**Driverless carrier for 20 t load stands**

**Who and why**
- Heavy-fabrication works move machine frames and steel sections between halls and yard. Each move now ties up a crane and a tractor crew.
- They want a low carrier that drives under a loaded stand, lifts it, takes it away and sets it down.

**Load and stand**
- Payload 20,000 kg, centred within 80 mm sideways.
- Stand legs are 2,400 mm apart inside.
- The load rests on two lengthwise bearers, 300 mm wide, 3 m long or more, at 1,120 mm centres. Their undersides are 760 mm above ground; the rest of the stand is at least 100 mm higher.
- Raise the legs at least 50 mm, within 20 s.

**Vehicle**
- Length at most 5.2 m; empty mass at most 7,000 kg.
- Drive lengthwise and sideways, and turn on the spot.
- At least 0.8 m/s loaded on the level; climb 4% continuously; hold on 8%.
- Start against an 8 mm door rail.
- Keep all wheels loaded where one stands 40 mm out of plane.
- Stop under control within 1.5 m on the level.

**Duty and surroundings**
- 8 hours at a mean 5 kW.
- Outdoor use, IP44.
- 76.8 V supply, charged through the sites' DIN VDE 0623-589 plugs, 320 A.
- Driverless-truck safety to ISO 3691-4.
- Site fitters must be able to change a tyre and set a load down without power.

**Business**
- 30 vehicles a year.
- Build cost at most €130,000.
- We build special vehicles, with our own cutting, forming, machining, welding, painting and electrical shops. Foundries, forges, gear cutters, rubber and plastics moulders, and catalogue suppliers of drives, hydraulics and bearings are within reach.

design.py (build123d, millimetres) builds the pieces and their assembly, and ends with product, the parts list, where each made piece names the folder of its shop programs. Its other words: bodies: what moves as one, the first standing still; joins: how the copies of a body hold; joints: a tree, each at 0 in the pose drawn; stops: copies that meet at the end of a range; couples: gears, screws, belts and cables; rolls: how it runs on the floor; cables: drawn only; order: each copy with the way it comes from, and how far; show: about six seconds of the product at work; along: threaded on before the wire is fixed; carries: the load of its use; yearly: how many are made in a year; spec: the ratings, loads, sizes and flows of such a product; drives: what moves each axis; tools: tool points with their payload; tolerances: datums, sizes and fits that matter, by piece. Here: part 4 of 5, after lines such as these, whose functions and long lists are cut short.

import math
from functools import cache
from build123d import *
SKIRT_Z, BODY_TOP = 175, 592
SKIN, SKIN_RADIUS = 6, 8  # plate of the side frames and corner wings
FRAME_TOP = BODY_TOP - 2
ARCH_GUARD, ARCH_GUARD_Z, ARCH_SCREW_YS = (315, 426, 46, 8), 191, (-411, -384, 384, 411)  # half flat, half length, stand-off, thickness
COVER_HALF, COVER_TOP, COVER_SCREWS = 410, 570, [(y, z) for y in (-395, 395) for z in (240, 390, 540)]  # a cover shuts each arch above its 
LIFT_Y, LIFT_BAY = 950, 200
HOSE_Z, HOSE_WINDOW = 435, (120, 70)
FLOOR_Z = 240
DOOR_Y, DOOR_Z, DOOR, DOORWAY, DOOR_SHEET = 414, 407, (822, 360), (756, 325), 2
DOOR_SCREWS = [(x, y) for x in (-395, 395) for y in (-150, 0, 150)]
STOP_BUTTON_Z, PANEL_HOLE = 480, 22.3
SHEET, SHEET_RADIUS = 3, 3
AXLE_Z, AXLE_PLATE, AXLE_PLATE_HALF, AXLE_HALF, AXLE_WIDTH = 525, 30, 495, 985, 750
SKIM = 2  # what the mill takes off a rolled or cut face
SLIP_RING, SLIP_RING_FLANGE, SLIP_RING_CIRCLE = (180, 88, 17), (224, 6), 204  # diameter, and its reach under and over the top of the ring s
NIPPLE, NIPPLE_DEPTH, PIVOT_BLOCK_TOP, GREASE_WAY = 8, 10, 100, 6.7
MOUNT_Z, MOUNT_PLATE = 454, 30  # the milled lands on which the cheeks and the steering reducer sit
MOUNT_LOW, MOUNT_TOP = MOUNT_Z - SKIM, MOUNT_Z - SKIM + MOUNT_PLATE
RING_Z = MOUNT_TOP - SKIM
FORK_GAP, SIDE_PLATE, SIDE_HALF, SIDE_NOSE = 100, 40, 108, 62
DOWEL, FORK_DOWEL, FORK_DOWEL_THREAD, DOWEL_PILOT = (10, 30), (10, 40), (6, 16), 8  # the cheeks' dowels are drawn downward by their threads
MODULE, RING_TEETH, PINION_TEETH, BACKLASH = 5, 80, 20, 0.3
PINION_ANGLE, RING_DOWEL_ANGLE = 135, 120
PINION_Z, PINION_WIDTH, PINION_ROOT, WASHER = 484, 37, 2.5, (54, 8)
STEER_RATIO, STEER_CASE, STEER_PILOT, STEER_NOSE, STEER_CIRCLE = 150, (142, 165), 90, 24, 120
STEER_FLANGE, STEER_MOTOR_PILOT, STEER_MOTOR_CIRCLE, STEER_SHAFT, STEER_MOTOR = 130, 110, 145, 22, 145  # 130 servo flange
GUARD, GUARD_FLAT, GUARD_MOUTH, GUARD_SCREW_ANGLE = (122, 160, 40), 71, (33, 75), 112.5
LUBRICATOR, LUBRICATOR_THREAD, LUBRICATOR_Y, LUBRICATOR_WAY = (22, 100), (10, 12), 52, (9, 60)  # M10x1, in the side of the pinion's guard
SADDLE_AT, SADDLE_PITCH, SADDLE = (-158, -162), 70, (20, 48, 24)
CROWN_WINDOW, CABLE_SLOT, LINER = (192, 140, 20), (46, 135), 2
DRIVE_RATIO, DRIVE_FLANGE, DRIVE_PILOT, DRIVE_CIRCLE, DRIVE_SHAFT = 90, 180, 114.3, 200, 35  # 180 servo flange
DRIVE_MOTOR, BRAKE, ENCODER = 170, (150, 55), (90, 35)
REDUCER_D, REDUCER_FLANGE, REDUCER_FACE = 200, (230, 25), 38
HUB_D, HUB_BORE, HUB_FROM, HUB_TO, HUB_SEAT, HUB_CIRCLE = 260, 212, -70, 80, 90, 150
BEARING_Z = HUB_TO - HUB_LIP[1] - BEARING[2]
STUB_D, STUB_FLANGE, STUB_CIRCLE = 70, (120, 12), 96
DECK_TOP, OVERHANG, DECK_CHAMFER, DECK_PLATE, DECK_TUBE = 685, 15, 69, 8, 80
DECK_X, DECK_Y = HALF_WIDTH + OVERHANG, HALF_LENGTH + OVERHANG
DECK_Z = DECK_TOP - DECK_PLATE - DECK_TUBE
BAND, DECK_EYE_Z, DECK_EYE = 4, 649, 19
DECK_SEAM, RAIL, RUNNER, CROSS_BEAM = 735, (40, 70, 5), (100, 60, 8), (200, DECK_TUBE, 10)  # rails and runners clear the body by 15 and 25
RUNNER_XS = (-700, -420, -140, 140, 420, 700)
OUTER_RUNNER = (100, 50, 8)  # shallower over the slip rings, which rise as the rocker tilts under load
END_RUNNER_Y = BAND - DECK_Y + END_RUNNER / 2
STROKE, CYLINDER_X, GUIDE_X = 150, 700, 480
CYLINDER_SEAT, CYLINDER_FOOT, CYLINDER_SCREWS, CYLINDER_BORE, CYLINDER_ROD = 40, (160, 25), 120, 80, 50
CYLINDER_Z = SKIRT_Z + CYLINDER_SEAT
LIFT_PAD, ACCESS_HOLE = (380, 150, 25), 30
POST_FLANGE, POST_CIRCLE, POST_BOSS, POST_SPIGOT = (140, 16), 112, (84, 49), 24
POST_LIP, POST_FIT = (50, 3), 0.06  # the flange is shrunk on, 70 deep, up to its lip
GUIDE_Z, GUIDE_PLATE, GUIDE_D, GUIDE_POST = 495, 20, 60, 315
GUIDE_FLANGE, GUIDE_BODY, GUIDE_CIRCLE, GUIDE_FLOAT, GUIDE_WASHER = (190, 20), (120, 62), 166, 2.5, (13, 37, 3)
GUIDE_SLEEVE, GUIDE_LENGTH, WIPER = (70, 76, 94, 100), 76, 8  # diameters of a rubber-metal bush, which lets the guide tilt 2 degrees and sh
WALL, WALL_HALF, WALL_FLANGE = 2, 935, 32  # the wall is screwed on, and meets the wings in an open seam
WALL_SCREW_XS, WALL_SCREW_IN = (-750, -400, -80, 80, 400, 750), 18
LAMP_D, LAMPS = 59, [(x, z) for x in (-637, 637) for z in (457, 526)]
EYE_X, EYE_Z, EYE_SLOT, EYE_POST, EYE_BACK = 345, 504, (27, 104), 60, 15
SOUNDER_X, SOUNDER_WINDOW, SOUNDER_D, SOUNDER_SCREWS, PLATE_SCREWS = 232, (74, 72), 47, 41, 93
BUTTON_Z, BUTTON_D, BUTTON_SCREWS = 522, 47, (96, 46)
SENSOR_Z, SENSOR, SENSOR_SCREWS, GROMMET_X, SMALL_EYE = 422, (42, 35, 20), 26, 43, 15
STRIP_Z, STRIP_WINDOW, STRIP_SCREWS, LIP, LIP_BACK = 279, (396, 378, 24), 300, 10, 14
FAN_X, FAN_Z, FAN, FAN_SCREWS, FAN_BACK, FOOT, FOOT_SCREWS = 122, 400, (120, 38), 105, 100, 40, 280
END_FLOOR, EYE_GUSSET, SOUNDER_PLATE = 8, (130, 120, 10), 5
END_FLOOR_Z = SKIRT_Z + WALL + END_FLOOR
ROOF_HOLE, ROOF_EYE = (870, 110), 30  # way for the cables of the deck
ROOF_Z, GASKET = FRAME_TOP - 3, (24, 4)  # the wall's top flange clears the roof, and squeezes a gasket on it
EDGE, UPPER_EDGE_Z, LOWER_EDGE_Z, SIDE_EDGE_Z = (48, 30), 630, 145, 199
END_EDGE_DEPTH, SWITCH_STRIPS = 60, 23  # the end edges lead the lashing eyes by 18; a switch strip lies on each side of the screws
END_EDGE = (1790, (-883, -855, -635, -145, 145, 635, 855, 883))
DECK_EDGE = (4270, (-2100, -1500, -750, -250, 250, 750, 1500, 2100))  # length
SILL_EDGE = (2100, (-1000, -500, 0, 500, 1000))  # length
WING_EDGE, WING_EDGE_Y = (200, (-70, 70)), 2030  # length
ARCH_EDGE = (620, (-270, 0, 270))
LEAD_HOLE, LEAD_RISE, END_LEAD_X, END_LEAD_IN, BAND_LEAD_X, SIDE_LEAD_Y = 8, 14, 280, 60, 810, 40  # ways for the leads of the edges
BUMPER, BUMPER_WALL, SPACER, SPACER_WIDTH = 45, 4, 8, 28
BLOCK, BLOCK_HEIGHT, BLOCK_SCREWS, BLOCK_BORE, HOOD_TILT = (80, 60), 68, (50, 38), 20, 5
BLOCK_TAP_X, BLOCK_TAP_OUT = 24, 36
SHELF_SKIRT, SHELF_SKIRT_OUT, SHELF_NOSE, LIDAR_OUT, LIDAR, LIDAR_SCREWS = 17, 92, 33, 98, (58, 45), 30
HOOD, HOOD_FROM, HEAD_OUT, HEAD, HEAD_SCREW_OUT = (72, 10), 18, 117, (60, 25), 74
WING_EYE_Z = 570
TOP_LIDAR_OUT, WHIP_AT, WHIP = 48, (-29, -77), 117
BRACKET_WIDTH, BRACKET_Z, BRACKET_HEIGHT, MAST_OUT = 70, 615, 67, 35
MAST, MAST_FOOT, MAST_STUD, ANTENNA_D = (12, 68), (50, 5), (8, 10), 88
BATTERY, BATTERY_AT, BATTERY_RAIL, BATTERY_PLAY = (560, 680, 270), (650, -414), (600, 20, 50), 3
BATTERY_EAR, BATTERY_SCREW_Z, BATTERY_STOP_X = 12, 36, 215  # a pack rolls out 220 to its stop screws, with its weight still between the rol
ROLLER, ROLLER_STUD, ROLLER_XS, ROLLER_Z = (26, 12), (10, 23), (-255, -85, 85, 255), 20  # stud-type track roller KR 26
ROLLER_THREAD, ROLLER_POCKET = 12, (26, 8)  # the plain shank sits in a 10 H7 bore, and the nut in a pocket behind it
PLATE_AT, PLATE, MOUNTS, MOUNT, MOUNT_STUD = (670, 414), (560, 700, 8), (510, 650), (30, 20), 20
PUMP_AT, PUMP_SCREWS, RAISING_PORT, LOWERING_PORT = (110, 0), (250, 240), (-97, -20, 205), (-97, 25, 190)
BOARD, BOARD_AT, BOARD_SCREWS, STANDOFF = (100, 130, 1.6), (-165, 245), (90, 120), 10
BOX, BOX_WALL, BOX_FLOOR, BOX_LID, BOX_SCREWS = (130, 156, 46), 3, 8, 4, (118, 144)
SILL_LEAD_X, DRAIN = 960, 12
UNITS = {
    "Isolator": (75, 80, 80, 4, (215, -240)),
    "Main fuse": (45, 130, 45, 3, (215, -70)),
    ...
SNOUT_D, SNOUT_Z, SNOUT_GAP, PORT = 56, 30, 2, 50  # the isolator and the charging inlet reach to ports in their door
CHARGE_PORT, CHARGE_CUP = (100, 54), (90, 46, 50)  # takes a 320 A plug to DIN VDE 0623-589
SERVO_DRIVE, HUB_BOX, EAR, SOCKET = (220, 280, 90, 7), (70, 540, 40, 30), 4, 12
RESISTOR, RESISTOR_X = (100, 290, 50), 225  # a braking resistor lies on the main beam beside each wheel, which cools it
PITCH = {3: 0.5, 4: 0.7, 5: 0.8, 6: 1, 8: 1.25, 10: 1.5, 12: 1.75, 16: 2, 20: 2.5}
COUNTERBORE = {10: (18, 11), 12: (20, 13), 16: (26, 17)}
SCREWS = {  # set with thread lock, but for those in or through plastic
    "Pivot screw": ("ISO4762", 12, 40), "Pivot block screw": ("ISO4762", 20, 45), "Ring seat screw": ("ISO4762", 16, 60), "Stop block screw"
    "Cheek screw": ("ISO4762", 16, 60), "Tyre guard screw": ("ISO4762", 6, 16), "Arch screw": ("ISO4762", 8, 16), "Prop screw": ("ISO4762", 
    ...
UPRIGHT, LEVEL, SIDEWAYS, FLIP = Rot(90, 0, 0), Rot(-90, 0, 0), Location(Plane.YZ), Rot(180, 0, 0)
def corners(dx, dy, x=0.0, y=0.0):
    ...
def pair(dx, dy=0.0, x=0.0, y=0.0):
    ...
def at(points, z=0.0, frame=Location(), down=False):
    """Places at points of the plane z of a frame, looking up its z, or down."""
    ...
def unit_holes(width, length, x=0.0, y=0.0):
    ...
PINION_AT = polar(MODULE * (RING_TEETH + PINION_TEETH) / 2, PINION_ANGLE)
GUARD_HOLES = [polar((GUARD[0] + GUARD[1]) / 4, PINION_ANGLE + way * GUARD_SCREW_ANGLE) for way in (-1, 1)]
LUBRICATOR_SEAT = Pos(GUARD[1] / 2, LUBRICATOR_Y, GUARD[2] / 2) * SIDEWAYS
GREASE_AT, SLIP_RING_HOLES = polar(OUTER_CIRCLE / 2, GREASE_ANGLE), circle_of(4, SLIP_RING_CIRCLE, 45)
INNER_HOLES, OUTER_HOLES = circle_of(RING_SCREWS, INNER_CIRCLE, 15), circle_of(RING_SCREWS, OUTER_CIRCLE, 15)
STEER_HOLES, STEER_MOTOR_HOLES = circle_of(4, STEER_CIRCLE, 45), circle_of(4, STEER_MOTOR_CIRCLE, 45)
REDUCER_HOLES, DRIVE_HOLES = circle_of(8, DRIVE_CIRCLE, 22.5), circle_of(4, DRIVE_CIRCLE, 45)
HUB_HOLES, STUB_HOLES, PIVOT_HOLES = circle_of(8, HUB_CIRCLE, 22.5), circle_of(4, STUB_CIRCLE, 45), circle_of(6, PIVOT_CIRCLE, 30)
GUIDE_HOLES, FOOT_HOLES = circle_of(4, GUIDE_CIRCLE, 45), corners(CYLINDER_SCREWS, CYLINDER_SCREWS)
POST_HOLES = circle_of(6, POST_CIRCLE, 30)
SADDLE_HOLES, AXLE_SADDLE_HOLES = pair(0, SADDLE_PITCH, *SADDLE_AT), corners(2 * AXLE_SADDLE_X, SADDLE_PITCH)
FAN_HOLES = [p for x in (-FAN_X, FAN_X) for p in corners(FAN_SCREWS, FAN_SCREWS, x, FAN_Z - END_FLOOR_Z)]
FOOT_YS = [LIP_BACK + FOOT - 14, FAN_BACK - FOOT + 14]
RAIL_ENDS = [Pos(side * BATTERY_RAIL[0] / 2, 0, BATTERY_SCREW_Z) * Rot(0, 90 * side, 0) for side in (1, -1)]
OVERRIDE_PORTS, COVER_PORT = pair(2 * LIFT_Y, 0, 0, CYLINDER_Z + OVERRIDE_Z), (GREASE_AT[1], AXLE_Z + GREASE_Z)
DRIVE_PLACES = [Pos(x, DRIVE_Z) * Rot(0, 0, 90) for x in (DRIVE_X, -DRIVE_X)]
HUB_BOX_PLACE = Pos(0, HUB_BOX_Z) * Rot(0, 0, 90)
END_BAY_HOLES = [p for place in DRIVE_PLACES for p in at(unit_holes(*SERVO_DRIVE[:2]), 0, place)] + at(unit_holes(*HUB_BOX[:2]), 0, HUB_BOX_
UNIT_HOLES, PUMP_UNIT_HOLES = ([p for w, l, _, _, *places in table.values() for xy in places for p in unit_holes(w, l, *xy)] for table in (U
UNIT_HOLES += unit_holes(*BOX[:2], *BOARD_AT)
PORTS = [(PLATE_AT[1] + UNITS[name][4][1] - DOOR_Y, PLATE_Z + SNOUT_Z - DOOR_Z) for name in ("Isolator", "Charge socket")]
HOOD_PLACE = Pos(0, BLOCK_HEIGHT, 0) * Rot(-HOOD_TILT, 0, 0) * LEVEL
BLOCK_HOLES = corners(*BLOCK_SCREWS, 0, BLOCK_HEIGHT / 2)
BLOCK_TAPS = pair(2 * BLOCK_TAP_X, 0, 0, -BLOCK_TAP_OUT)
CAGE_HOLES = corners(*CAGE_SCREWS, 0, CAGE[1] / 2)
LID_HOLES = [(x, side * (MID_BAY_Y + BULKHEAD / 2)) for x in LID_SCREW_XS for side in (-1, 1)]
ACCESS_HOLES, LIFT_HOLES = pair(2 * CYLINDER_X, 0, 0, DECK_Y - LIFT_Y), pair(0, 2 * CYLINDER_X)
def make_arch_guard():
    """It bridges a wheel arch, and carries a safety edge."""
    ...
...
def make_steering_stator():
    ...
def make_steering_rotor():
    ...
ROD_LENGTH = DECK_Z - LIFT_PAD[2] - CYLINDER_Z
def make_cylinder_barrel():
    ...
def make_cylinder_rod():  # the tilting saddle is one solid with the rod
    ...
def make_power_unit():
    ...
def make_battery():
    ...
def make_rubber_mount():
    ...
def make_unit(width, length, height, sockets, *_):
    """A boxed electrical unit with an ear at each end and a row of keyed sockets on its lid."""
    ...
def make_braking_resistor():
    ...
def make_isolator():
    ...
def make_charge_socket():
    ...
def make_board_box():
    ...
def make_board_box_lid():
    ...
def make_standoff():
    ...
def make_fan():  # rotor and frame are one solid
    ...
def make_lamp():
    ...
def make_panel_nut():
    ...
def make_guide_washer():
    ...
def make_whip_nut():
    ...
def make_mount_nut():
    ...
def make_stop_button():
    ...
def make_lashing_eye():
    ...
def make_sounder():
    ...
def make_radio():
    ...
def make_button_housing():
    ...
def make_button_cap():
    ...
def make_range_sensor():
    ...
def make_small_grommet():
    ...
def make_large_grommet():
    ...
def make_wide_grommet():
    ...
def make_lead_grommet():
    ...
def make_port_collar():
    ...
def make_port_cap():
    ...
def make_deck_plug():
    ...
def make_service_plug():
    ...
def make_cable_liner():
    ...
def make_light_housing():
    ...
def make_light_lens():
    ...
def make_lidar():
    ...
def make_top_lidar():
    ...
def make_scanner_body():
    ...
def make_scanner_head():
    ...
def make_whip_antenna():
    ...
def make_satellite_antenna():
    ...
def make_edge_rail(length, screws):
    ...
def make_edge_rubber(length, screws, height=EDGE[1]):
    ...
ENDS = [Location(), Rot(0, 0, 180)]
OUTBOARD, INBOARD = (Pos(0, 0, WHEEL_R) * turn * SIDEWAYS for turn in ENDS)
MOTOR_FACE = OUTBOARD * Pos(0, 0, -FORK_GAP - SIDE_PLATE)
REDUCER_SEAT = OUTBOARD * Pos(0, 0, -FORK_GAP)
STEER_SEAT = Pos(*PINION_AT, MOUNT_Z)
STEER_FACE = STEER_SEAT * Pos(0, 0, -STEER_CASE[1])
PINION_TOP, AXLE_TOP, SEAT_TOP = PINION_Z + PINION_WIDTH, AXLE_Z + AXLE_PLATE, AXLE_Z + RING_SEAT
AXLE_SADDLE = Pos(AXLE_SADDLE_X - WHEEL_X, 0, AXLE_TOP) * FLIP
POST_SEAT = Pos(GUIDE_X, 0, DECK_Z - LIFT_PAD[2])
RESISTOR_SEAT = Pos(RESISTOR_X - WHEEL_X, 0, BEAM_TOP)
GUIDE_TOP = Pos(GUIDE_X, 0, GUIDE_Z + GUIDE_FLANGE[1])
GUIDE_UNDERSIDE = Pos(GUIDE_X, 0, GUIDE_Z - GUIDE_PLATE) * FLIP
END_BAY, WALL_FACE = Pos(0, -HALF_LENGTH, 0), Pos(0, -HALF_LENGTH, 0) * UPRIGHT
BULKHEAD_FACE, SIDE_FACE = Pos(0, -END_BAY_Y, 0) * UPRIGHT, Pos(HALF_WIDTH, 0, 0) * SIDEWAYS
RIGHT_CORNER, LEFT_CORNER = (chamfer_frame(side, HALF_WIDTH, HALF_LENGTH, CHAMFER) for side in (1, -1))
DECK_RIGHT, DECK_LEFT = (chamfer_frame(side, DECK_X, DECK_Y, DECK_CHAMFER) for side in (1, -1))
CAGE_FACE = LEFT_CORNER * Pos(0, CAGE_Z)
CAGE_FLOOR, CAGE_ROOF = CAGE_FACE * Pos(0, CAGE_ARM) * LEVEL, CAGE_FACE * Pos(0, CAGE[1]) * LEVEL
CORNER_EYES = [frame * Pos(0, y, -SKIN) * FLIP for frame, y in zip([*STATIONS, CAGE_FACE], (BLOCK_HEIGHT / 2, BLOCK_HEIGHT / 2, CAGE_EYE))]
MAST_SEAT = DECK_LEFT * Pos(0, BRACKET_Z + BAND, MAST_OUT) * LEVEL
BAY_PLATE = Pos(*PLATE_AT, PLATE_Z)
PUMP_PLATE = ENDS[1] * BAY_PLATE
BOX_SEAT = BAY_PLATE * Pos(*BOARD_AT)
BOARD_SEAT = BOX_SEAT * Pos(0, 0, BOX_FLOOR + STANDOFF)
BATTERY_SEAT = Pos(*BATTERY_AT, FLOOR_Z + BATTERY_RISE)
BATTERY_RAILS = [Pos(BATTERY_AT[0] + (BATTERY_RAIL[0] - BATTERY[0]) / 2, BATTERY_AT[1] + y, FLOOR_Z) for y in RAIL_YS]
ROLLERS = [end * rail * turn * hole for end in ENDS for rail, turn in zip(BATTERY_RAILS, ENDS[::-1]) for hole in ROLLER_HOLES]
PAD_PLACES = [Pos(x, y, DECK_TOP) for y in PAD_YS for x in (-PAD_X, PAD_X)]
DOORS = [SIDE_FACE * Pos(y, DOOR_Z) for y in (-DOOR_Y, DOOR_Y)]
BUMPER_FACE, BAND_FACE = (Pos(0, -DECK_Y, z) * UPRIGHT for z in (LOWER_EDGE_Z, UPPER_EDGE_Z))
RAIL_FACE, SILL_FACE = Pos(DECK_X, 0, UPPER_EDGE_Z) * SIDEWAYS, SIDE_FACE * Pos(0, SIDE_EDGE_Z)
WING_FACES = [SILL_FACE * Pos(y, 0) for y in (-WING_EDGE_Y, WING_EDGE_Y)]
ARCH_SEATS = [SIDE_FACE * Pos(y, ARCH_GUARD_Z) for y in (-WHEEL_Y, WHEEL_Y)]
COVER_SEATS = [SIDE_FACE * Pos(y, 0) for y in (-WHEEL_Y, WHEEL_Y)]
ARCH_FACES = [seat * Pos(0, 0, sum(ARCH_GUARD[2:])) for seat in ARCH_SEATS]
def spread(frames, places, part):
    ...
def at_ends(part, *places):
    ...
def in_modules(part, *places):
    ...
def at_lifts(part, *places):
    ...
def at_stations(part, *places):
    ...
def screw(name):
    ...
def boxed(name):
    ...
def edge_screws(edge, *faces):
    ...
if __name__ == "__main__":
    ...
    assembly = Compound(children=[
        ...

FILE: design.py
        *in_modules(make_cable_saddle(), Pos(*SADDLE_AT, MOUNT_LOW)),  # Cable saddle
        *in_modules(screw("Saddle"), *at(SADDLE_HOLES, MOUNT_LOW - WALL, down=True)),  # Saddle screw
        *in_modules(make_cable_saddle(), AXLE_SADDLE),  # Cable saddle
        *in_modules(screw("Saddle"), *at(pair(0, SADDLE_PITCH), -WALL, AXLE_SADDLE, down=True)),  # Saddle screw
        *in_modules(make_steering_reducer_case(), STEER_SEAT),  # Steering reducer case
        *in_modules(make_steering_reducer_input(), STEER_SEAT),  # Steering reducer input
        *in_modules(make_steering_reducer_output(), STEER_SEAT * Rot(0, 0, PINION_ANGLE)),  # Steering reducer output
        *in_modules(screw("Steering reducer"), *at(STEER_HOLES, MOUNT_TOP - MOUNT_Z - COUNTERBORE[10][1], STEER_SEAT)),  # Steering reducer screw
        *in_modules(make_steering_stator(), STEER_FACE),  # Steering motor stator
        *in_modules(make_steering_rotor(), STEER_FACE),  # Steering motor rotor
        *in_modules(make_motor_encoder(), STEER_FACE * Pos(0, 0, -STEER_MOTOR)),  # Steering encoder
        *in_modules(screw("Steering motor"), *at(STEER_MOTOR_HOLES, -12, STEER_FACE, down=True)),  # Steering motor screw
        *in_modules(make_pinion(), Pos(*PINION_AT, PINION_Z) * Rot(0, 0, PINION_ANGLE)),  # Pinion
        *in_modules(make_pinion_washer(), Pos(*PINION_AT, PINION_TOP - WASHER[1])),  # Pinion washer
        *in_modules(screw("Pinion"), Pos(*PINION_AT, PINION_TOP)),  # Pinion screw
        *in_modules(make_pinion_guard(), Pos(*PINION_AT, MOUNT_TOP)),  # Pinion guard
        *in_modules(screw("Guard"), *at(GUARD_HOLES, MOUNT_TOP + GUARD[2], Pos(*PINION_AT))),  # Guard screw
        *in_modules(make_lubricator(), Pos(*PINION_AT, MOUNT_TOP) * LUBRICATOR_SEAT),  # Lubricator
        *in_modules(make_cable_liner(), Pos(0, 0, MOUNT_LOW)),  # Cable liner
        *in_modules(make_slip_ring_stator(), Pos(0, 0, SEAT_TOP)),  # Slip ring stator
        *in_modules(make_slip_ring_rotor(), Pos(0, 0, SEAT_TOP)),  # Slip ring rotor
        *in_modules(screw("Slip ring"), *at(SLIP_RING_HOLES, SEAT_TOP + SLIP_RING_FLANGE[1])),  # Slip ring screw
        *in_modules(make_traction_stator(), MOTOR_FACE),  # Traction motor stator
        *in_modules(make_traction_rotor(), MOTOR_FACE),  # Traction motor rotor
        *in_modules(make_traction_brake(), MOTOR_FACE * Pos(0, 0, -DRIVE_MOTOR)),  # Traction brake
        *in_modules(make_motor_encoder(), MOTOR_FACE * Pos(0, 0, -DRIVE_MOTOR - BRAKE[1])),  # Traction encoder
        *in_modules(screw("Traction motor"), *at(DRIVE_HOLES, -18, MOTOR_FACE, down=True)),  # Traction motor screw
        *in_modules(make_wheel_reducer_case(), REDUCER_SEAT),  # Wheel reducer case
        *in_modules(make_wheel_reducer_input(), REDUCER_SEAT),  # Wheel reducer input
        *in_modules(make_wheel_reducer_output(), REDUCER_SEAT),  # Wheel reducer output
        *in_modules(screw("Wheel reducer"), *at(REDUCER_HOLES, COUNTERBORE[12][1], MOTOR_FACE, down=True)),  # Wheel reducer screw
        *in_modules(make_wheel_hub(), OUTBOARD),  # Wheel hub
        *in_modules(make_tyre_rim(), OUTBOARD),  # Tyre rim
        *in_modules(make_tyre(), OUTBOARD),  # Tyre
        *in_modules(screw("Wheel"), *at(HUB_HOLES, HUB_TO, OUTBOARD)),  # Wheel screw
        *in_modules(make_bearing_outer_ring(), OUTBOARD * Pos(0, 0, BEARING_Z)),  # Wheel bearing outer ring
        *in_modules(make_bearing_inner_ring(), OUTBOARD * Pos(0, 0, BEARING_Z)),  # Wheel bearing inner ring
        *in_modules(make_stub_axle(), OUTBOARD * Pos(0, 0, FORK_GAP + SIDE_PLATE)),  # Stub axle
        *in_modules(screw("Stub"), *at(STUB_HOLES, FORK_GAP + SIDE_PLATE + STUB_FLANGE[1], OUTBOARD)),  # Stub screw

        *at_lifts(make_cylinder_barrel(), Pos(CYLINDER_X, 0, CYLINDER_Z)),  # Cylinder barrel
        *at_lifts(make_cylinder_rod(), Pos(CYLINDER_X, 0, CYLINDER_Z)),  # Cylinder rod
        *at_lifts(screw("Cylinder"), *at(FOOT_HOLES, CYLINDER_FOOT[1], Pos(CYLINDER_X, 0, CYLINDER_Z))),  # Cylinder screw
        *at_lifts(make_guide_housing(), Pos(GUIDE_X, 0, GUIDE_Z)),  # Guide housing
        *at_lifts(sleeve(*GUIDE_SLEEVE[2:], GUIDE_LENGTH), GUIDE_TOP),  # Guide outer sleeve
        *at_lifts(sleeve(*GUIDE_SLEEVE[1:3], GUIDE_LENGTH), GUIDE_TOP),  # Guide rubber
        *at_lifts(sleeve(*GUIDE_SLEEVE[:2], GUIDE_LENGTH), GUIDE_TOP),  # Guide inner sleeve
        *at_lifts(make_guide_bush(), GUIDE_TOP * Pos(0, 0, -WIPER)),  # Guide bush
        *at_lifts(make_guide_wiper(), GUIDE_TOP * Pos(0, 0, -WIPER), GUIDE_TOP * Pos(0, 0, WIPER - GUIDE_LENGTH) * FLIP),  # Guide wiper
        *at_lifts(make_guide_washer(), *at(GUIDE_HOLES, 0, GUIDE_UNDERSIDE)),  # Guide washer
        *at_lifts(screw("Guide"), *at(GUIDE_HOLES, GUIDE_WASHER[2], GUIDE_UNDERSIDE)),  # Guide screw
        *at_lifts(make_guide_post(), POST_SEAT * Pos(0, 0, POST_SPIGOT - POST_LIP[1])),  # Guide post
        *at_lifts(make_post_flange(), POST_SEAT),  # Post flange
        *at_lifts(make_lift_pad(), Pos((GUIDE_X + CYLINDER_X) / 2, 0, DECK_Z) * FLIP),  # Lift pad
        *at_lifts(screw("Post"), *at(POST_HOLES, -POST_FLANGE[1], POST_SEAT, down=True)),  # Post screw
        *at_lifts(screw("Rod"), Pos(CYLINDER_X, 0, DECK_Z + CROSS_BEAM[2])),  # Rod screw
        Pos(0, 0, DECK_TOP - DECK_PLATE) * make_deck_middle_plate(),  # Deck middle plate-1
        *at_ends(make_deck_end_plate(), Pos(0, -DECK_Y, DECK_TOP - DECK_PLATE)),  # Deck end plate
        *at_ends(make_deck_cross_beam(), Pos(0, -LIFT_Y, tube_z(CROSS_BEAM)) * SIDEWAYS),  # Deck cross beam
        *spread([Pos(x, 0, tube_z(RUNNER)) for x in RUNNER_XS], [UPRIGHT], make_deck_middle_runner()),  # Deck middle runner
        *at_ends(make_deck_end_runner(), *[Pos(x, END_RUNNER_Y, tube_z(RUNNER)) * UPRIGHT for x in RUNNER_XS[1:-1]]),  # Deck end runner
        *at_ends(make_deck_outer_runner(), *[Pos(x, END_RUNNER_Y, tube_z(OUTER_RUNNER)) * UPRIGHT for x in (RUNNER_XS[0], RUNNER_XS[-1])]),  # Deck outer runner
        *at_ends(make_deck_rail(), Pos(DECK_X - RAIL[0] / 2, 0, tube_z(RAIL)) * UPRIGHT),  # Deck rail
        *at_ends(make_deck_band(), Pos(0, -DECK_Y, DECK_Z)),  # Deck band
        *spread(PAD_PLACES, [Location()], make_deck_pad()),  # Deck pad
        *at_ends(make_deck_plug(), *at(ACCESS_HOLES, DECK_TOP, Pos(0, -DECK_Y))),  # Deck plug
        *at_ends(make_antenna_bracket(), DECK_LEFT * Pos(0, BRACKET_Z)),  # Antenna bracket
        *at_ends(make_antenna_mast(), MAST_SEAT),  # Antenna mast
        *at_ends(screw("Mast"), MAST_SEAT * Pos(0, 0, -BAND) * FLIP),  # Mast screw
        *at_ends(make_satellite_antenna(), MAST_SEAT * Pos(0, 0, MAST[1])),  # Satellite antenna
        *at_ends(make_large_grommet(), DECK_RIGHT * Pos(0, DECK_EYE_Z), DECK_LEFT * Pos(0, DECK_EYE_Z, BAND)),  # Deck grommet

        *at_ends(make_end_wall(), WALL_FACE),  # End wall
        *at_ends(screw("Wall"), *at([(x, WALL_SCREW_IN) for x in WALL_SCREW_XS], BODY_TOP, END_BAY)),  # Wall screw
        *at_ends(make_lamp(), *at(LAMPS, 0, WALL_FACE)),  # Signal lamp
        *at_ends(make_panel_nut(), *at(LAMPS, -WALL, WALL_FACE, down=True)),  # Lamp nut
        *at_ends(make_lashing_eye(), *at(pair(2 * EYE_X, 0, 0, EYE_Z), -EYE_BACK, WALL_FACE)),  # Lashing eye
        *at_ends(make_sounder_plate(), WALL_FACE * Pos(-SOUNDER_X, EYE_Z, -WALL - SOUNDER_PLATE)),  # Sounder plate
        *at_ends(make_sounder(), WALL_FACE * Pos(-SOUNDER_X, EYE_Z, -WALL - SOUNDER_PLATE)),  # Sounder
        *at_ends(screw("Sounder"), *at(corners(SOUNDER_SCREWS, SOUNDER_SCREWS, -SOUNDER_X, EYE_Z), -WALL, WALL_FACE)),  # Sounder screw
        *at_ends(make_radio(), WALL_FACE * Pos(SOUNDER_X, EYE_Z, -WALL)),  # Wireless client
        *at_ends(screw("Wall plate"), *at(corners(2 * SOUNDER_X, PLATE_SCREWS, 0, EYE_Z), 0, WALL_FACE)),  # Wall plate screw
        *at_ends(make_button_housing(), WALL_FACE * Pos(0, BUTTON_Z, -WALL)),  # Start button housing
        *at_ends(make_button_cap(), WALL_FACE * Pos(0, BUTTON_Z, 1 - WALL)),  # Start button cap
        *at_ends(screw("Button"), *at(corners(*BUTTON_SCREWS, 0, BUTTON_Z), 0, WALL_FACE)),  # Button screw
        *at_ends(make_range_sensor(), WALL_FACE * Pos(0, SENSOR_Z)),  # Docking sensor
        *at_ends(screw("Sensor"), *at(pair(SENSOR_SCREWS, 0, 0, SENSOR_Z), -WALL, WALL_FACE, down=True)),  # Sensor screw
        *at_ends(make_small_grommet(), WALL_FACE * Pos(GROMMET_X, SENSOR_Z), RIGHT_CORNER * Pos(0, WING_EYE_Z)),  # Body grommet
        *at_ends(make_light_hood(), END_BAY * Pos(0, 0, END_FLOOR_Z)),  # Light hood
        *at_ends(make_light_housing(), WALL_FACE * Pos(0, STRIP_Z, -LIP_BACK)),  # Light strip housing
        *at_ends(make_light_lens(), WALL_FACE * Pos(0, STRIP_Z, -2)),  # Light strip lens
        *at_ends(screw("Strip"), *at(pair(STRIP_SCREWS, 0, 0, STRIP_Z - 2), -LIP_BACK - WALL, WALL_FACE, down=True)),  # Strip screw
        *at_ends(make_fan_bracket(), END_BAY * Pos(0, 0, END_FLOOR_Z)),  # Fan bracket
        *at_ends(screw("Foot"), *[p for y, t in zip(FOOT_YS, (WALL, SHEET)) for p in at(pair(FOOT_SCREWS, 0, 0, y), END_FLOOR_Z + t, END_BAY)]),  # Foot screw
        *at_ends(make_fan(), *at(pair(2 * FAN_X, 0, 0, FAN_Z), -FAN_BACK - SHEET, WALL_FACE, down=True)),  # Fan
        *at_ends(screw("Fan"), *at(FAN_HOLES, -FAN_BACK, WALL_FACE * Pos(0, END_FLOOR_Z))),  # Fan screw
        *at_ends(make_bumper_bar(), Pos(0, -DECK_Y, SKIRT_Z - SPACER) * Rot(0, 90, 0)),  # Bumper bar
        *at_ends(make_long_spacer(), *at(pair(sum(WALL_SCREW_XS[-2:]), 0, 0, WALL_SCREW_IN), SKIRT_Z - SPACER, END_BAY)),  # Long spacer
        *at_ends(make_short_spacer(), END_BAY * Pos(0, WALL_SCREW_IN, SKIRT_Z - SPACER)),  # Short spacer
        *at_ends(screw("Bumper"), *at([(x, WALL_SCREW_IN) for x in WALL_SCREW_XS], SKIRT_Z - SPACER - BUMPER_WALL, END_BAY, down=True)),  # Bumper screw
        *[place * make_side_door() for place in (DOORS[0], ENDS[1] * DOORS[0], ENDS[1] * DOORS[1])],  # Side door
        DOORS[1] * make_switch_door(),  # Switch door-1
        DOORS[1] * Pos(*PORTS[0], DOOR_SHEET) * make_port_collar(),  # Port collar-1
        DOORS[1] * Pos(*PORTS[1], DOOR_SHEET) * make_port_cap(),  # Port cap-1
        *at_ends(make_arch_guard(), *ARCH_SEATS),  # Arch guard
        *at_ends(screw("Arch"), *[p for seat in ARCH_SEATS for p in at([(y, 0) for y in ARCH_SCREW_YS], ARCH_GUARD[3], seat)]),  # Arch screw
        *at_ends(make_arch_cover(), *COVER_SEATS),  # Arch cover
        *at_ends(screw("Cover"), *[p for seat in COVER_SEATS for p in at(COVER_SCREWS, DOOR_SHEET, seat)]),  # Cover screw
        *at_ends(make_service_plug(), *at(OVERRIDE_PORTS, 0, SIDE_FACE), *[seat * Pos(*COVER_PORT, ARCH_GUARD[2] + DOOR_SHEET) for seat in COVER_SEATS]),  # Service plug
        *at_ends(make_lead_grommet(), Pos(SILL_LEAD_X, SIDE_LEAD_Y, FLOOR_Z), END_BAY * Pos(END_LEAD_X, END_LEAD_IN, END_FLOOR_Z)),  # Lead grommet
        *at_ends(screw("Door"), *[p for door in DOORS for p in at(DOOR_SCREWS, DOOR_SHEET, door)]),  # Door screw
        *at_ends(make_bay_lid(), Pos(0, 0, FRAME_TOP)),  # Bay lid
        *at_ends(screw("Lid"), *at(LID_HOLES, FRAME_TOP + DOOR_SHEET)),  # Lid screw
        *at_ends(make_stop_button(), *at(pair(2 * LIFT_Y, 0, 0, STOP_BUTTON_Z), 0, SIDE_FACE)),  # Emergency stop button
        *at_ends(make_panel_nut(), *at(pair(2 * LIFT_Y, 0, 0, STOP_BUTTON_Z), -SKIN, SIDE_FACE, down=True)),  # Stop button nut

        *at_ends(make_edge_rail(*END_EDGE), BUMPER_FACE, BAND_FACE),  # End edge rail
        *at_ends(make_edge_rubber(*END_EDGE, END_EDGE_DEPTH), BUMPER_FACE, BAND_FACE),  # End safety edge
        *at_ends(make_edge_rail(*DECK_EDGE), RAIL_FACE),  # Deck edge rail
        *at_ends(make_edge_rubber(*DECK_EDGE), RAIL_FACE),  # Deck safety edge
        *at_ends(make_edge_rail(*SILL_EDGE), SILL_FACE),  # Sill edge rail
        *at_ends(make_edge_rubber(*SILL_EDGE), SILL_FACE),  # Sill safety edge
        *at_ends(make_edge_rail(*WING_EDGE), *WING_FACES),  # Wing edge rail
        *at_ends(make_edge_rubber(*WING_EDGE), *WING_FACES),  # Wing safety edge
        *at_ends(make_edge_rail(*ARCH_EDGE), *ARCH_FACES),  # Arch edge rail
        *at_ends(make_edge_rubber(*ARCH_EDGE), *ARCH_FACES),  # Arch safety edge
        *at_ends(screw("Edge"), *edge_screws(END_EDGE, BUMPER_FACE), *edge_screws(SILL_EDGE, SILL_FACE), *edge_screws(WING_EDGE, *WING_FACES), *edge_screws(ARCH_EDGE, *ARCH_FACES)),  # Edge screw
        *at_ends(screw("Deck edge"), *edge_screws(END_EDGE, BAND_FACE), *edge_screws(DECK_EDGE, RAIL_FACE)),  # Deck edge screw

        *at_stations(make_corner_block(), Location()),  # Corner block
        *at_stations(screw("Block"), *at(BLOCK_HOLES, -SKIN, down=True)),  # Block screw
        *at_stations(make_corner_shelf(), LEVEL),  # Corner shelf
        *at_stations(screw("Shelf"), *at(BLOCK_TAPS, -SHEET, LEVEL, down=True)),  # Shelf screw
        *at_stations(make_lidar(), LEVEL * Pos(0, -LIDAR_OUT)),  # Safety scanner
        *at_stations(screw("Lidar"), *at(pair(LIDAR_SCREWS, 0, 0, -LIDAR_OUT), -SHEET, LEVEL, down=True)),  # Lidar screw
        *at_stations(make_corner_hood(), HOOD_PLACE),  # Corner hood
        *at_stations(screw("Hood"), *at(BLOCK_TAPS, HOOD[1], HOOD_PLACE)),  # Hood screw
        *at_stations(make_scanner_body(), HOOD_PLACE),  # Tilted sensor body
        *at_stations(make_scanner_head(), HOOD_PLACE * Pos(0, -HEAD_OUT)),  # Tilted sensor head
        *at_stations(screw("Scanner"), *at(pair(2 * BLOCK_TAP_X, 0, 0, -HEAD_SCREW_OUT), HOOD[1], HOOD_PLACE)),  # Scanner screw
        *at_ends(make_corner_cage(), CAGE_FACE),  # Corner cage
        *at_ends(make_cage_floor(), CAGE_FLOOR),  # Cage floor
        *at_ends(make_cage_roof(), CAGE_ROOF),  # Cage roof
        *at_ends(screw("Cage"), *at(CAGE_HOLES, SHEET, CAGE_FACE)),  # Cage screw
        *at_ends(make_top_lidar(), CAGE_FLOOR * Pos(0, -TOP_LIDAR_OUT, SHEET)),  # Navigation lidar
        *at_ends(screw("Lidar"), *at(pair(LIDAR_SCREWS, 0, 0, -TOP_LIDAR_OUT), 0, CAGE_FLOOR, down=True)),  # Lidar screw
        *at_ends(make_wide_grommet(), *CORNER_EYES, WALL_FACE * Pos(0, STRIP_Z - 2, -FAN_BACK)),  # Bay grommet
        *at_ends(make_whip_antenna(), CAGE_ROOF * Pos(*WHIP_AT, SHEET)),  # Whip antenna
        *at_ends(make_whip_nut(), CAGE_ROOF * Pos(*WHIP_AT) * FLIP),  # Whip nut

        *at_ends(make_battery(), BATTERY_SEAT),  # Battery
        *at_ends(screw("Battery"), *[rail * RAIL_ENDS[0] * Pos(0, 0, BATTERY_EAR) for rail in BATTERY_RAILS]),  # Battery screw
        *at_ends(screw("Battery stop"), *[rail * Pos(BATTERY_STOP_X, 0, BATTERY_RAIL[2]) for rail in BATTERY_RAILS]),  # Battery stop screw
        *spread(ROLLERS, [Location()], make_battery_roller()),  # Battery roller
        *spread(ROLLERS, [Pos(0, 0, ROLLER_POCKET[1] - BATTERY_RAIL[1]) * FLIP], make_roller_nut()),  # Roller nut
        *at_ends(make_rubber_mount(), *at(corners(*MOUNTS, *PLATE_AT), FLOOR_Z)),  # Rubber mount
        *at_ends(make_mount_nut(), *at(corners(*MOUNTS, *PLATE_AT), FLOOR_Z - SKIN, down=True)),  # Mount nut
        *at_ends(screw("Mount"), *at(corners(*MOUNTS), 0, BAY_PLATE)),  # Mount screw
        BAY_PLATE * Pos(0, 0, -PLATE[2]) * make_electrics_plate(),  # Electrics plate-1
        PUMP_PLATE * Pos(0, 0, -PLATE[2]) * make_pump_plate(),  # Pump plate-1
        PUMP_PLATE * Pos(*PUMP_AT) * make_power_unit(),  # Hydraulic power unit-1
        *spread([PUMP_PLATE], at(corners(*PUMP_SCREWS, *PUMP_AT), 10), screw("Pump")),  # Pump screw
        *boxed("Pump drive"),  # Pump drive
        *boxed("Flow divider"),  # Flow divider
        *boxed("Rod manifold"),  # Rod manifold
        BAY_PLATE * Pos(*UNITS["Isolator"][4]) * make_isolator(),  # Isolator-1
        *boxed("Main fuse"),  # Main fuse
        *boxed("Converter fuse"),  # Converter fuse
        BAY_PLATE * Pos(*UNITS["Charge socket"][4]) * make_charge_socket(),  # Charge socket-1
        *boxed("Contactor"),  # Contactor
        *boxed("Charge contactor"),  # Charge contactor
        *boxed("Bus block"),  # Bus block
        *boxed("DC converter"),  # DC converter
        *boxed("Safety controller"),  # Safety controller
        *boxed("Computer"),  # Computer
        *boxed("Network switch"),  # Network switch
        *spread([BAY_PLATE], at(UNIT_HOLES, EAR), screw("Unit")),  # Unit screw
        *spread([PUMP_PLATE], at(PUMP_UNIT_HOLES, EAR), screw("Unit")),  # Unit screw
        BOX_SEAT * make_board_box(),  # Board box-1
        BOX_SEAT * Pos(0, 0, BOX[2]) * make_board_box_lid(),  # Board box lid-1
        *spread([BOX_SEAT], at(corners(*BOX_SCREWS), BOX[2] + BOX_LID), screw("Box")),  # Box screw

        *spread([BOARD_SEAT], at(corners(*BOARD_SCREWS), -STANDOFF), make_standoff()),  # Standoff
        BOARD_SEAT * make_valve_board(),  # Valve board-1
        *spread([BOARD_SEAT], at(corners(*BOARD_SCREWS), BOARD[2]), screw("Board")),  # Board screw
        *at_ends(make_unit(*SERVO_DRIVE), *[BULKHEAD_FACE * place for place in DRIVE_PLACES]),  # Servo drive
        *at_ends(make_unit(*HUB_BOX), BULKHEAD_FACE * HUB_BOX_PLACE),  # Field box
        *at_ends(screw("Drive"), *[BULKHEAD_FACE * Pos(0, 0, EAR) * p for p in END_BAY_HOLES]),  # Drive screw
        *in_modules(make_braking_resistor(), RESISTOR_SEAT),  # Braking resistor
        *in_modules(screw("Resistor"), *at(unit_holes(*RESISTOR[:2]), EAR, RESISTOR_SEAT)),  # Resistor screw
    ])


# Pieces

WHITE, BLACK, GREY = "#e4e6ea paint", "#1c1d20 paint", "#55585e paint"
S355, S235, DC01 = "structural steel S355", "mild steel S235", "steel DC01"
MADE = {
    (S355, WHITE): ["Main beam", "Cross member", "End bulkhead", "Pivot member", "Pivot bulkhead", "Cylinder seat", "Guide plate", "Eye post", "Eye gusset", "Axle seat", "Rocker stop", "Axle plate", "Axle web",
                    "Ring seat", "Steering stop", "Pivot block", "Pivot boss", "Lift pad", "Deck middle plate", "Deck end plate", "Deck cross beam", "Deck middle runner", "Deck end runner", "Deck rail",
                    "Deck outer runner"],
    (S235, WHITE): ["Cable tray", "Bay floor", "Belly plate", "Battery rail", "Battery keeper", "End floor", "End roof", "Side frame", "Right wing", "Left wing", "Deck band", "Antenna bracket", "Sounder plate"],
    (DC01, WHITE): ["End wall", "Side door", "Switch door", "Arch cover", "Bay lid", "Light hood", "Fan bracket", "Corner cage", "Cage floor", "Cage roof"],
    (S355, BLACK): ["Mounting plate"],
    ("ductile iron", BLACK): ["Inner side plate", "Outer side plate"],
    (S235, BLACK): ["Bumper bar", "Long spacer", "Short spacer", "Pinion guard", "Arch guard"],
    (S235, "#c8201a paint"): ["Service prop"],
    (DC01, "zinc steel"): ["Cable saddle", "Tyre guard", "Pivot shim"],
    (S235, "zinc steel"): ["Electrics plate", "Pump plate"],
    ("ductile iron", "blackened steel"): ["Wheel hub"],
    ("steel C45", "blackened steel"): ["Pinion washer", "Guide housing", "Post flange"],
    ("alloy steel 42CrMo4", "blackened steel"): ["Stub axle", "Pivot pin", "Pinion"],
    ("hardened shaft steel", "chrome"): ["Guide post"],
    ("aluminium 6061-T6", WHITE): ["Corner block", "Corner hood", "Antenna mast"],
    ("aluminium 5052-H32", WHITE): ["Corner shelf"],
    ("rubber NR", "black rubber"): ["Deck pad"],
    ("FR4", "green"): ["Valve board"],
}


def threads(size, points, start, end, male=False, pitch=None):
    return [{"male": male, "d": size, "pitch": pitch or PITCH[size], "from": [x, y, start], "to": [x, y, end]} for x, y in points]


def bought(name, material, finish, grams, *tapped_holes):
    return {"bought": name, "material": material, "finish": finish, "grams": grams, **({"threads": sum(tapped_holes, [])} if tapped_holes else {})}


MIDDLE = [(0, 0)]
TRACTION = "servo motor 80 V 4 kW 3000 rpm 12.7 N m, 4000 rpm at most, 180 flange, with 16 N m spring brake, its hand release, and absolute encoder, IP65"
STEERING = "servo motor 80 V 1.5 kW 3000 rpm 4.8 N m, 130 flange, with multi-turn absolute encoder, IP65"
WHEEL_REDUCER = f"planetary wheel reducer {DRIVE_RATIO}:1, 1500 N m rated, 3000 N m peak, with opposed taper roller bearings and lip seals"
STEER_REDUCER = f"planetary reducer {STEER_RATIO}:1, size 142, 700 N m rated, 1400 N m peak, splined shaft in a long nose with taper roller bearings"
SLEWING = f"sealed four-point slewing ring bearing 240 x 410 x 45, outer gear module {MODULE}, {RING_TEETH} teeth, with a grease port and its O-ring in the top face"
COLLECTOR = "slip ring 180 x 126, 80 V: 3 ways of 130 A, 4 of 40 A and 24 for brake, encoders and switches, with potted leads, IP65"
WHEEL_BEARING = "sealed spherical roller bearing BS2-2211-2RS, 55 x 100 x 31"
TYRE = "polyurethane tyre 450 x 180, NDI grade of 95 Shore A, on a bolt-on iron rim, bore 260, 9000 kg at 4 km/h"
SPHERICAL = "sealed spherical plain bearing GE 70 ES-2RS, 70 x 105 x 49"
ELASTIC = "rubber-metal bush {} x {} x {}, 8 kN/mm radially".format(GUIDE_SLEEVE[0], GUIDE_SLEEVE[3], GUIDE_LENGTH)
CYLINDER = "double-acting hydraulic cylinder 80/50 x 150, 21 MPa, with holding valve and its manual override, stroke encoder and a tilting saddle that floats 3 each way"
START, STRIP, TILTED = "flush push button 24 V, IP67", "LED light strip 24 V 10 W, IP67", "laser range sensor for overhanging obstacles 24 V 3 W, IP67"
EDGES = {"End": END_EDGE, "Deck": DECK_EDGE, "Sill": SILL_EDGE, "Wing": WING_EDGE, "Arch": ARCH_EDGE}
EDGE_DEPTHS = {name: END_EDGE_DEPTH if name == "End" else EDGE[1] for name in EDGES}
BLACK_SCREWS = ("Sounder screw", "Button screw", "Bumper screw")
BOUGHT = {
    **{name: {"bought": f"{standard} M{size}x{length}", "finish": BLACK if name in BLACK_SCREWS else "zinc steel" if size > 6 else "stainless steel"}
       for name, (standard, size, length) in SCREWS.items()},
    **{name: {"bought": f"ISO2338 {DOWEL[0]}x{DOWEL[1]}"} for name in ("Ring dowel", "Seat dowel")},
    "Fork dowel": bought("hardened dowel pin with a pulling thread ISO 8735 {} x {}".format(*FORK_DOWEL), "steel", "steel", 21, threads(FORK_DOWEL_THREAD[0], MIDDLE, 0, FORK_DOWEL_THREAD[1])),
    "Slip ring stator": bought(COLLECTOR, "aluminium", GREY, 4300),
    "Slip ring rotor": bought(COLLECTOR, "aluminium", "aluminium", 2200),
    "Lubricator": bought("single-point lubricator, 15 ml of open-gear grease in 12 months, M10x1", "PA6", "#d8a418 plastic", 40, threads(LUBRICATOR_THREAD[0], MIDDLE, 0, 3 - LUBRICATOR_THREAD[1], True, 1)),
    "Slewing gear ring": bought(SLEWING, "steel", "blackened steel", 13600, threads(12, OUTER_HOLES, AXLE_Z - RING_Z, AXLE_Z - RING_Z - 26)),
    "Slewing inner ring": bought(SLEWING, "steel", "blackened steel", 9800),
    "Limit switch": bought("inductive limit switch M12 24 V, 4 mm, IP67", "brass", "nickel", 40, threads(12, MIDDLE, 0, -45, True, 1)),
    "Switch nut": {"bought": "ISO4035 M12x1"},
    "Guide washer": bought("large washer ISO 7093 M12", "steel", "zinc steel", 22),
    "Guide outer sleeve": bought(ELASTIC, "steel", "zinc steel", 545),
    "Guide rubber": bought(ELASTIC, "rubber NR", "black rubber", 210),
    "Guide inner sleeve": bought(ELASTIC, "steel", "zinc steel", 410),
    "Guide bush": bought("self-lubricating bronze bush with graphite plugs, 60 x 70 x 60", "phosphor bronze", "bronze", 490),
    "Guide wiper": bought("rod wiper 60 x 70 x 8", "rubber NBR", "black rubber", 10),
    "Pivot bearing outer ring": bought(SPHERICAL, "bearing steel 100Cr6", "blackened steel", 750),
    "Pivot bearing inner ring": bought(SPHERICAL, "bearing steel 100Cr6", "blackened steel", 800),
    "Battery roller": bought("sealed stud-type track roller KR 26 PP, M10x1", "bearing steel 100Cr6", "steel", 62,
                             threads(ROLLER_STUD[0], MIDDLE, ROLLER_THREAD - ROLLER_STUD[1], -ROLLER_STUD[1], True, 1)),
    "Roller nut": {"bought": "ISO4032 M10x1", "finish": "zinc steel"},
    "Whip nut": {"bought": "ISO4035 M5"},
    "Mount nut": {"bought": "ISO7040 M8", "finish": "zinc steel"},
    "Grease nipple": bought("grease nipple DIN 71412 A M8x1.25", "steel", "zinc steel", 5, threads(NIPPLE, MIDDLE, 0, -5.5, True)),
    "Steering reducer case": bought(STEER_REDUCER, "steel", "aluminium", 14000, threads(10, STEER_HOLES, 0, -20), threads(8, STEER_MOTOR_HOLES, -STEER_CASE[1], 16 - STEER_CASE[1])),
    "Steering reducer input": bought(STEER_REDUCER, "steel", "steel", 500),
    "Steering reducer output": bought(STEER_REDUCER, "steel", "steel", 3100, threads(10, MIDDLE, PINION_TOP - WASHER[1] - 1 - MOUNT_Z, PINION_TOP - WASHER[1] - 23 - MOUNT_Z)),
    "Steering motor stator": bought(STEERING, "aluminium", BLACK, 5600),
    "Steering motor rotor": bought(STEERING, "steel", "steel", 2200),
    "Steering encoder": bought(STEERING, "aluminium", "aluminium", 300),
    "Traction motor stator": bought(TRACTION, "aluminium", BLACK, 12500),
    "Traction motor rotor": bought(TRACTION, "steel", "steel", 5500),
    "Traction brake": bought(TRACTION, "steel", GREY, 4000),
    "Traction encoder": bought(TRACTION, "aluminium", BLACK, 300),
    "Wheel reducer case": bought(WHEEL_REDUCER, "steel", GREY, 24000, threads(12, REDUCER_HOLES, 0, REDUCER_FLANGE[1])),
    "Wheel reducer input": bought(WHEEL_REDUCER, "steel", "steel", 1000),
    "Wheel reducer output": bought(WHEEL_REDUCER, "steel", "steel", 8300, threads(16, HUB_HOLES, DRIVE_OUTPUT[-1][2], DRIVE_OUTPUT[-1][2] - 22)),
    "Tyre rim": bought(TYRE, "ductile iron", "#0c0c0d paint", 49000),
    "Tyre": bought(TYRE, "polyurethane rubber", "#1b1b1c rubber", 14500),
    "Wheel bearing outer ring": bought(WHEEL_BEARING, "bearing steel 100Cr6", "steel", 500),
    "Wheel bearing inner ring": bought(WHEEL_BEARING, "bearing steel 100Cr6", "steel", 500),
    "Cylinder barrel": bought(CYLINDER, "steel", GREY, 15600),
    "Cylinder rod": bought(CYLINDER, "steel", "chrome", 7000, threads(16, MIDDLE, ROD_LENGTH, ROD_LENGTH - 29)),
    "Satellite antenna": bought("GNSS antenna 5 V, IP67", "ASA", "white plastic", 150, threads(MAST_STUD[0], MIDDLE, 0, -MAST_STUD[1], True)),
    "Whip antenna": bought("whip antenna 2.4 and 5 GHz, IP67", "brass", "black plastic", 15, threads(5, MIDDLE, 0, -8, True)),
    "Deck grommet": bought(f"cable grommet for a {DECK_EYE} hole", "rubber EPDM", "black rubber", 3),
    "Body grommet": bought(f"cable grommet for a {SMALL_EYE} hole", "rubber EPDM", "black rubber", 2),
    "Bay grommet": bought(f"cable grommet for a {BLOCK_BORE} hole", "rubber EPDM", "black rubber", 2),
    "Lead grommet": bought(f"open grommet for a {DRAIN} hole", "rubber EPDM", "black rubber", 1),
    "Roof grommet": bought(f"open grommet for a {ROOF_EYE} hole", "rubber EPDM", "black rubber", 4),
    "Cable liner": bought(f"self-adhesive EPDM strip {MOUNT_PLATE - SKIM} x {LINER}", "rubber EPDM", "black rubber", 13),
    "Window liner": bought("edge protection strip, closed to a slot of {} x {}".format(*HOSE_WINDOW), "rubber EPDM", "black rubber", 17),
    "Port collar": bought(f"open grommet for a {PORT} hole", "rubber EPDM", "black rubber", 8),
    "Port cap": bought("weather cap for a charging port of {} x {}".format(*CHARGE_PORT), "rubber EPDM", "black rubber", 35),
    "Drain tube": bought(f"drain tube for a {DRAIN} hole", "rubber EPDM", "black rubber", 6),
    "Wall gasket": bought("self-adhesive EPDM sponge strip {} x {}".format(*GASKET), "foam", "black rubber", 30),
    "Deck plug": bought(f"blanking plug for a {ACCESS_HOLE} hole", "rubber EPDM", "black rubber", 7),
    "Service plug": bought(f"blanking plug with a bead, for a {ACCESS_HOLE} hole", "rubber EPDM", "black rubber", 8),
    "Signal lamp": bought("LED dome lamp 24 V 2 W, M22, IP67", "PC", "#eceef1 plastic", 60, threads(22, MIDDLE, 0, -16, True, 1.5)),
    **{name: bought("lock nut M22x1.5", "brass", "nickel", 10, threads(22, MIDDLE, 0, 5, False, 1.5)) for name in ("Lamp nut", "Stop button nut")},
    "Lashing eye": bought("eye bolt DIN 580 M20", "steel", "zinc steel", 440, threads(20, MIDDLE, 0, -30, True)),
    "Sounder": bought("voice sounder 24 V 5 W, IP65", "ABS", "#0c0c0d plastic", 120, threads(3, corners(SOUNDER_SCREWS, SOUNDER_SCREWS), 0, -9)),
    "Wireless client": bought("wireless LAN client and GNSS receiver 24 V 5 W, with sockets for both antennas", "aluminium", GREY, 350, threads(5, pair(0, PLATE_SCREWS), 0, -9)),
    "Start button housing": bought(START, "PA6-GF30", "black plastic", 120, threads(3, corners(*BUTTON_SCREWS), 0, -8)),
    "Start button cap": bought(START, "stainless steel 304", "#d0d4da paint", 25),
    "Docking sensor": bought("radar distance sensor 24 V 1 W, IP67", "PC", "#dfe1e5 plastic", 50, threads(4, pair(SENSOR_SCREWS), 0, 10)),
    "Light strip housing": bought(STRIP, "aluminium", BLACK, 200, threads(4, pair(STRIP_SCREWS, 0, 0, -2), 0, 10)),
    "Light strip lens": bought(STRIP, "PC", "#c9cbd0 plastic", 20),
    "Fan": bought("fan 120 x 38, 24 V 6 W, with finger guards, IP55", "PBT-GF30", "black plastic", 300, threads(4, corners(FAN_SCREWS, FAN_SCREWS), 0, 12)),
    "Emergency stop button": bought("emergency stop mushroom button 22 mm, two contacts, 24 V, IP67", "PA6", "#c8201a plastic", 70, threads(22, MIDDLE, 0, -16, True, 1.5)),
    **{f"{name} {part}": bought(f"safety edge {EDGE[0]} x {EDGE_DEPTHS[name]} on its rail, two switch strips in series, 8.2 kohm, {length} long", material, finish, round(length * weight))
       for name, (length, _) in EDGES.items() for part, material, finish, weight in (("edge rail", "aluminium", BLACK, 0.2), ("safety edge", "rubber EPDM", "#2c2e32 rubber", 0.04 * EDGE_DEPTHS[name]))},
    "Safety scanner": bought("safety laser scanner 24 V 5 W, 270 degrees, IP67", "aluminium", "#17191b plastic", 300, threads(4, pair(LIDAR_SCREWS), 0, 9)),
    "Navigation lidar": bought("3D lidar 24 V 8 W, IP67", "aluminium", "#2b2d2e plastic", 350, threads(4, pair(LIDAR_SCREWS), 0, 9)),
    "Tilted sensor body": bought(TILTED, "aluminium", "#cfd2d8 paint", 120, threads(4, pair(2 * BLOCK_TAP_X, 0, 0, -HEAD_SCREW_OUT), 0, -9)),
    "Tilted sensor head": bought(TILTED, "PC", "#17191b plastic", 100),
    "Battery": bought("LiFePO4 battery pack 76.8 V 280 Ah in a steel case with a handle and lugs, with BMS protection, 24 V wake input, thermistors, heater pads and 300 A fuse, IP65", "steel", "#2f4f7f paint", 190000),
    "Rubber mount": bought("rubber mount 30 x 20, M8 stud and M8 socket", "rubber NR", "black rubber", 45, threads(8, MIDDLE, 0, -MOUNT_STUD, True), threads(8, MIDDLE, MOUNT[1], MOUNT[1] - 9)),
    "Hydraulic power unit": bought("hydraulic power unit 80 V 3 kW, 12 l/min, relief valves of 16 MPa to raise and 3 MPa to lower, with tank, filter, 8:1 counterbalance valve, "
                                   "hand pump, manual lowering valve with a lever that springs shut, and an open-centre four-way valve with two 24 V coils", "steel", GREY, 53000),
    "Pump drive": bought("motor controller 80 V 120 A, CAN, IP65", "aluminium", "aluminium", 2500),
    "Flow divider": bought("four-way gear flow divider with phasing valves and a CAN pressure sensor on each outlet, 12 l/min, 21 MPa, G3/8", "cast iron", GREY, 9000),
    "Rod manifold": bought("hydraulic distribution block, five G3/8 ports, 21 MPa", "steel", "zinc steel", 2200),
    "Board box": bought("enclosure 156 x 130 x 46 with mounting flanges, IP65 with its lid", "aluminium", GREY, 720,
                        threads(4, corners(*BOX_SCREWS), BOX[2], BOX[2] - 10), threads(3, corners(*BOARD_SCREWS), BOX_FLOOR, BOX_FLOOR - 7)),
    "Board box lid": bought("clear enclosure lid 156 x 130 with its gasket, a vent and eight M12 cable glands", "PC", "clear", 130),
    "Isolator": bought("battery isolator switch 96 V 400 A with a recessed handle, IP65", "PA6-GF30", "#c8201a plastic", 600),
    "Main fuse": bought("sealed fuse holder with a 315 A fuse, 125 V DC, IP67", "PA6-GF30", "black plastic", 400),
    "Converter fuse": bought("sealed fuse holder with a 16 A fuse, 125 V DC, IP67", "PA6-GF30", "black plastic", 60),
    "Charge socket": bought("keyed charging inlet DIN VDE 0623-589, 80 V 320 A, with shrouded contacts, two pilot contacts and two auxiliary contacts of 20 A", "PA6", "#d8a418 plastic", 700),
    "Charge contactor": bought("sealed DC contactor 96 V 400 A with a mirror contact, 24 V coil with suppressor, IP67", "PA6-GF30", "black plastic", 600),
    "Contactor": bought("sealed DC contactor 96 V 400 A with precharge, 24 V coil with suppressor, IP67", "PA6-GF30", "black plastic", 600),
    "Bus block": bought("two-pole fused distribution block 96 V 400 A in a sealed box, IP67", "PA6-GF30", "#8a8d92 plastic", 1800),
    "DC converter": bought("DC/DC converter 80 V to 24 V 600 W, five fused outputs, cut-off at 72 V, and a second input for 24 V through an ideal diode, IP65", "aluminium", "aluminium", 1700),
    "Safety controller": bought("two-channel safety controller 24 V 10 W, IP65", "PC-ABS", "#e0b412 plastic", 1500),
    "Computer": bought("fanless navigation computer 24 V 60 W with IMU and CAN, IP65", "aluminium", GREY, 3200),
    "Network switch": bought("Ethernet switch 24 V 5 W, IP67", "aluminium", "#2f4f7f paint", 500),
    "Standoff": bought("hexagon standoff M3 x 10, male and female", "brass", "brass", 2, threads(3, MIDDLE, 0, -6, True), threads(3, MIDDLE, STANDOFF, 2)),
    "Servo drive": bought("two-axis servo drive 80 V, 130 A and 40 A peak, with safe stop 1, safe torque off, brake output, 50 A braking chopper and CAN, IP54", "aluminium", "aluminium", 5500),
    "Braking resistor": bought("aluminium-housed braking resistor 2 ohm, 1 kW on a heat sink, 5 kW for 5 s, with thermal switch, IP65", "aluminium", "aluminium", 2800),
    "Field box": bought("safe field I/O box with Ethernet switch 24 V, IP67", "aluminium", "#2f4f7f paint", 1300),
}


def copies(name, count=1, group=0):
    """The names of one group of a piece's copies, count to a group."""
    return [f"{name}-{group * count + k + 1}" for k in range(count)]


def one(name, group=0):
    return f"{name}-{group + 1}"


def some(group, *pieces):
    return [c for piece in pieces for c in (copies(piece, 1, group) if isinstance(piece, str) else copies(*piece, group))]


def point(place, x=0.0, y=0.0, z=0.0):
    return [round(v, 3) for v in (place * Pos(x, y, z)).position]


def way(place, x=0.0, y=0.0, z=1.0):
    return [round(v, 4) for v in (place * Pos(x, y, z)).position - place.position]


# Bodies and joints

PLACES = ["near right", "near left", "far right", "far left"]
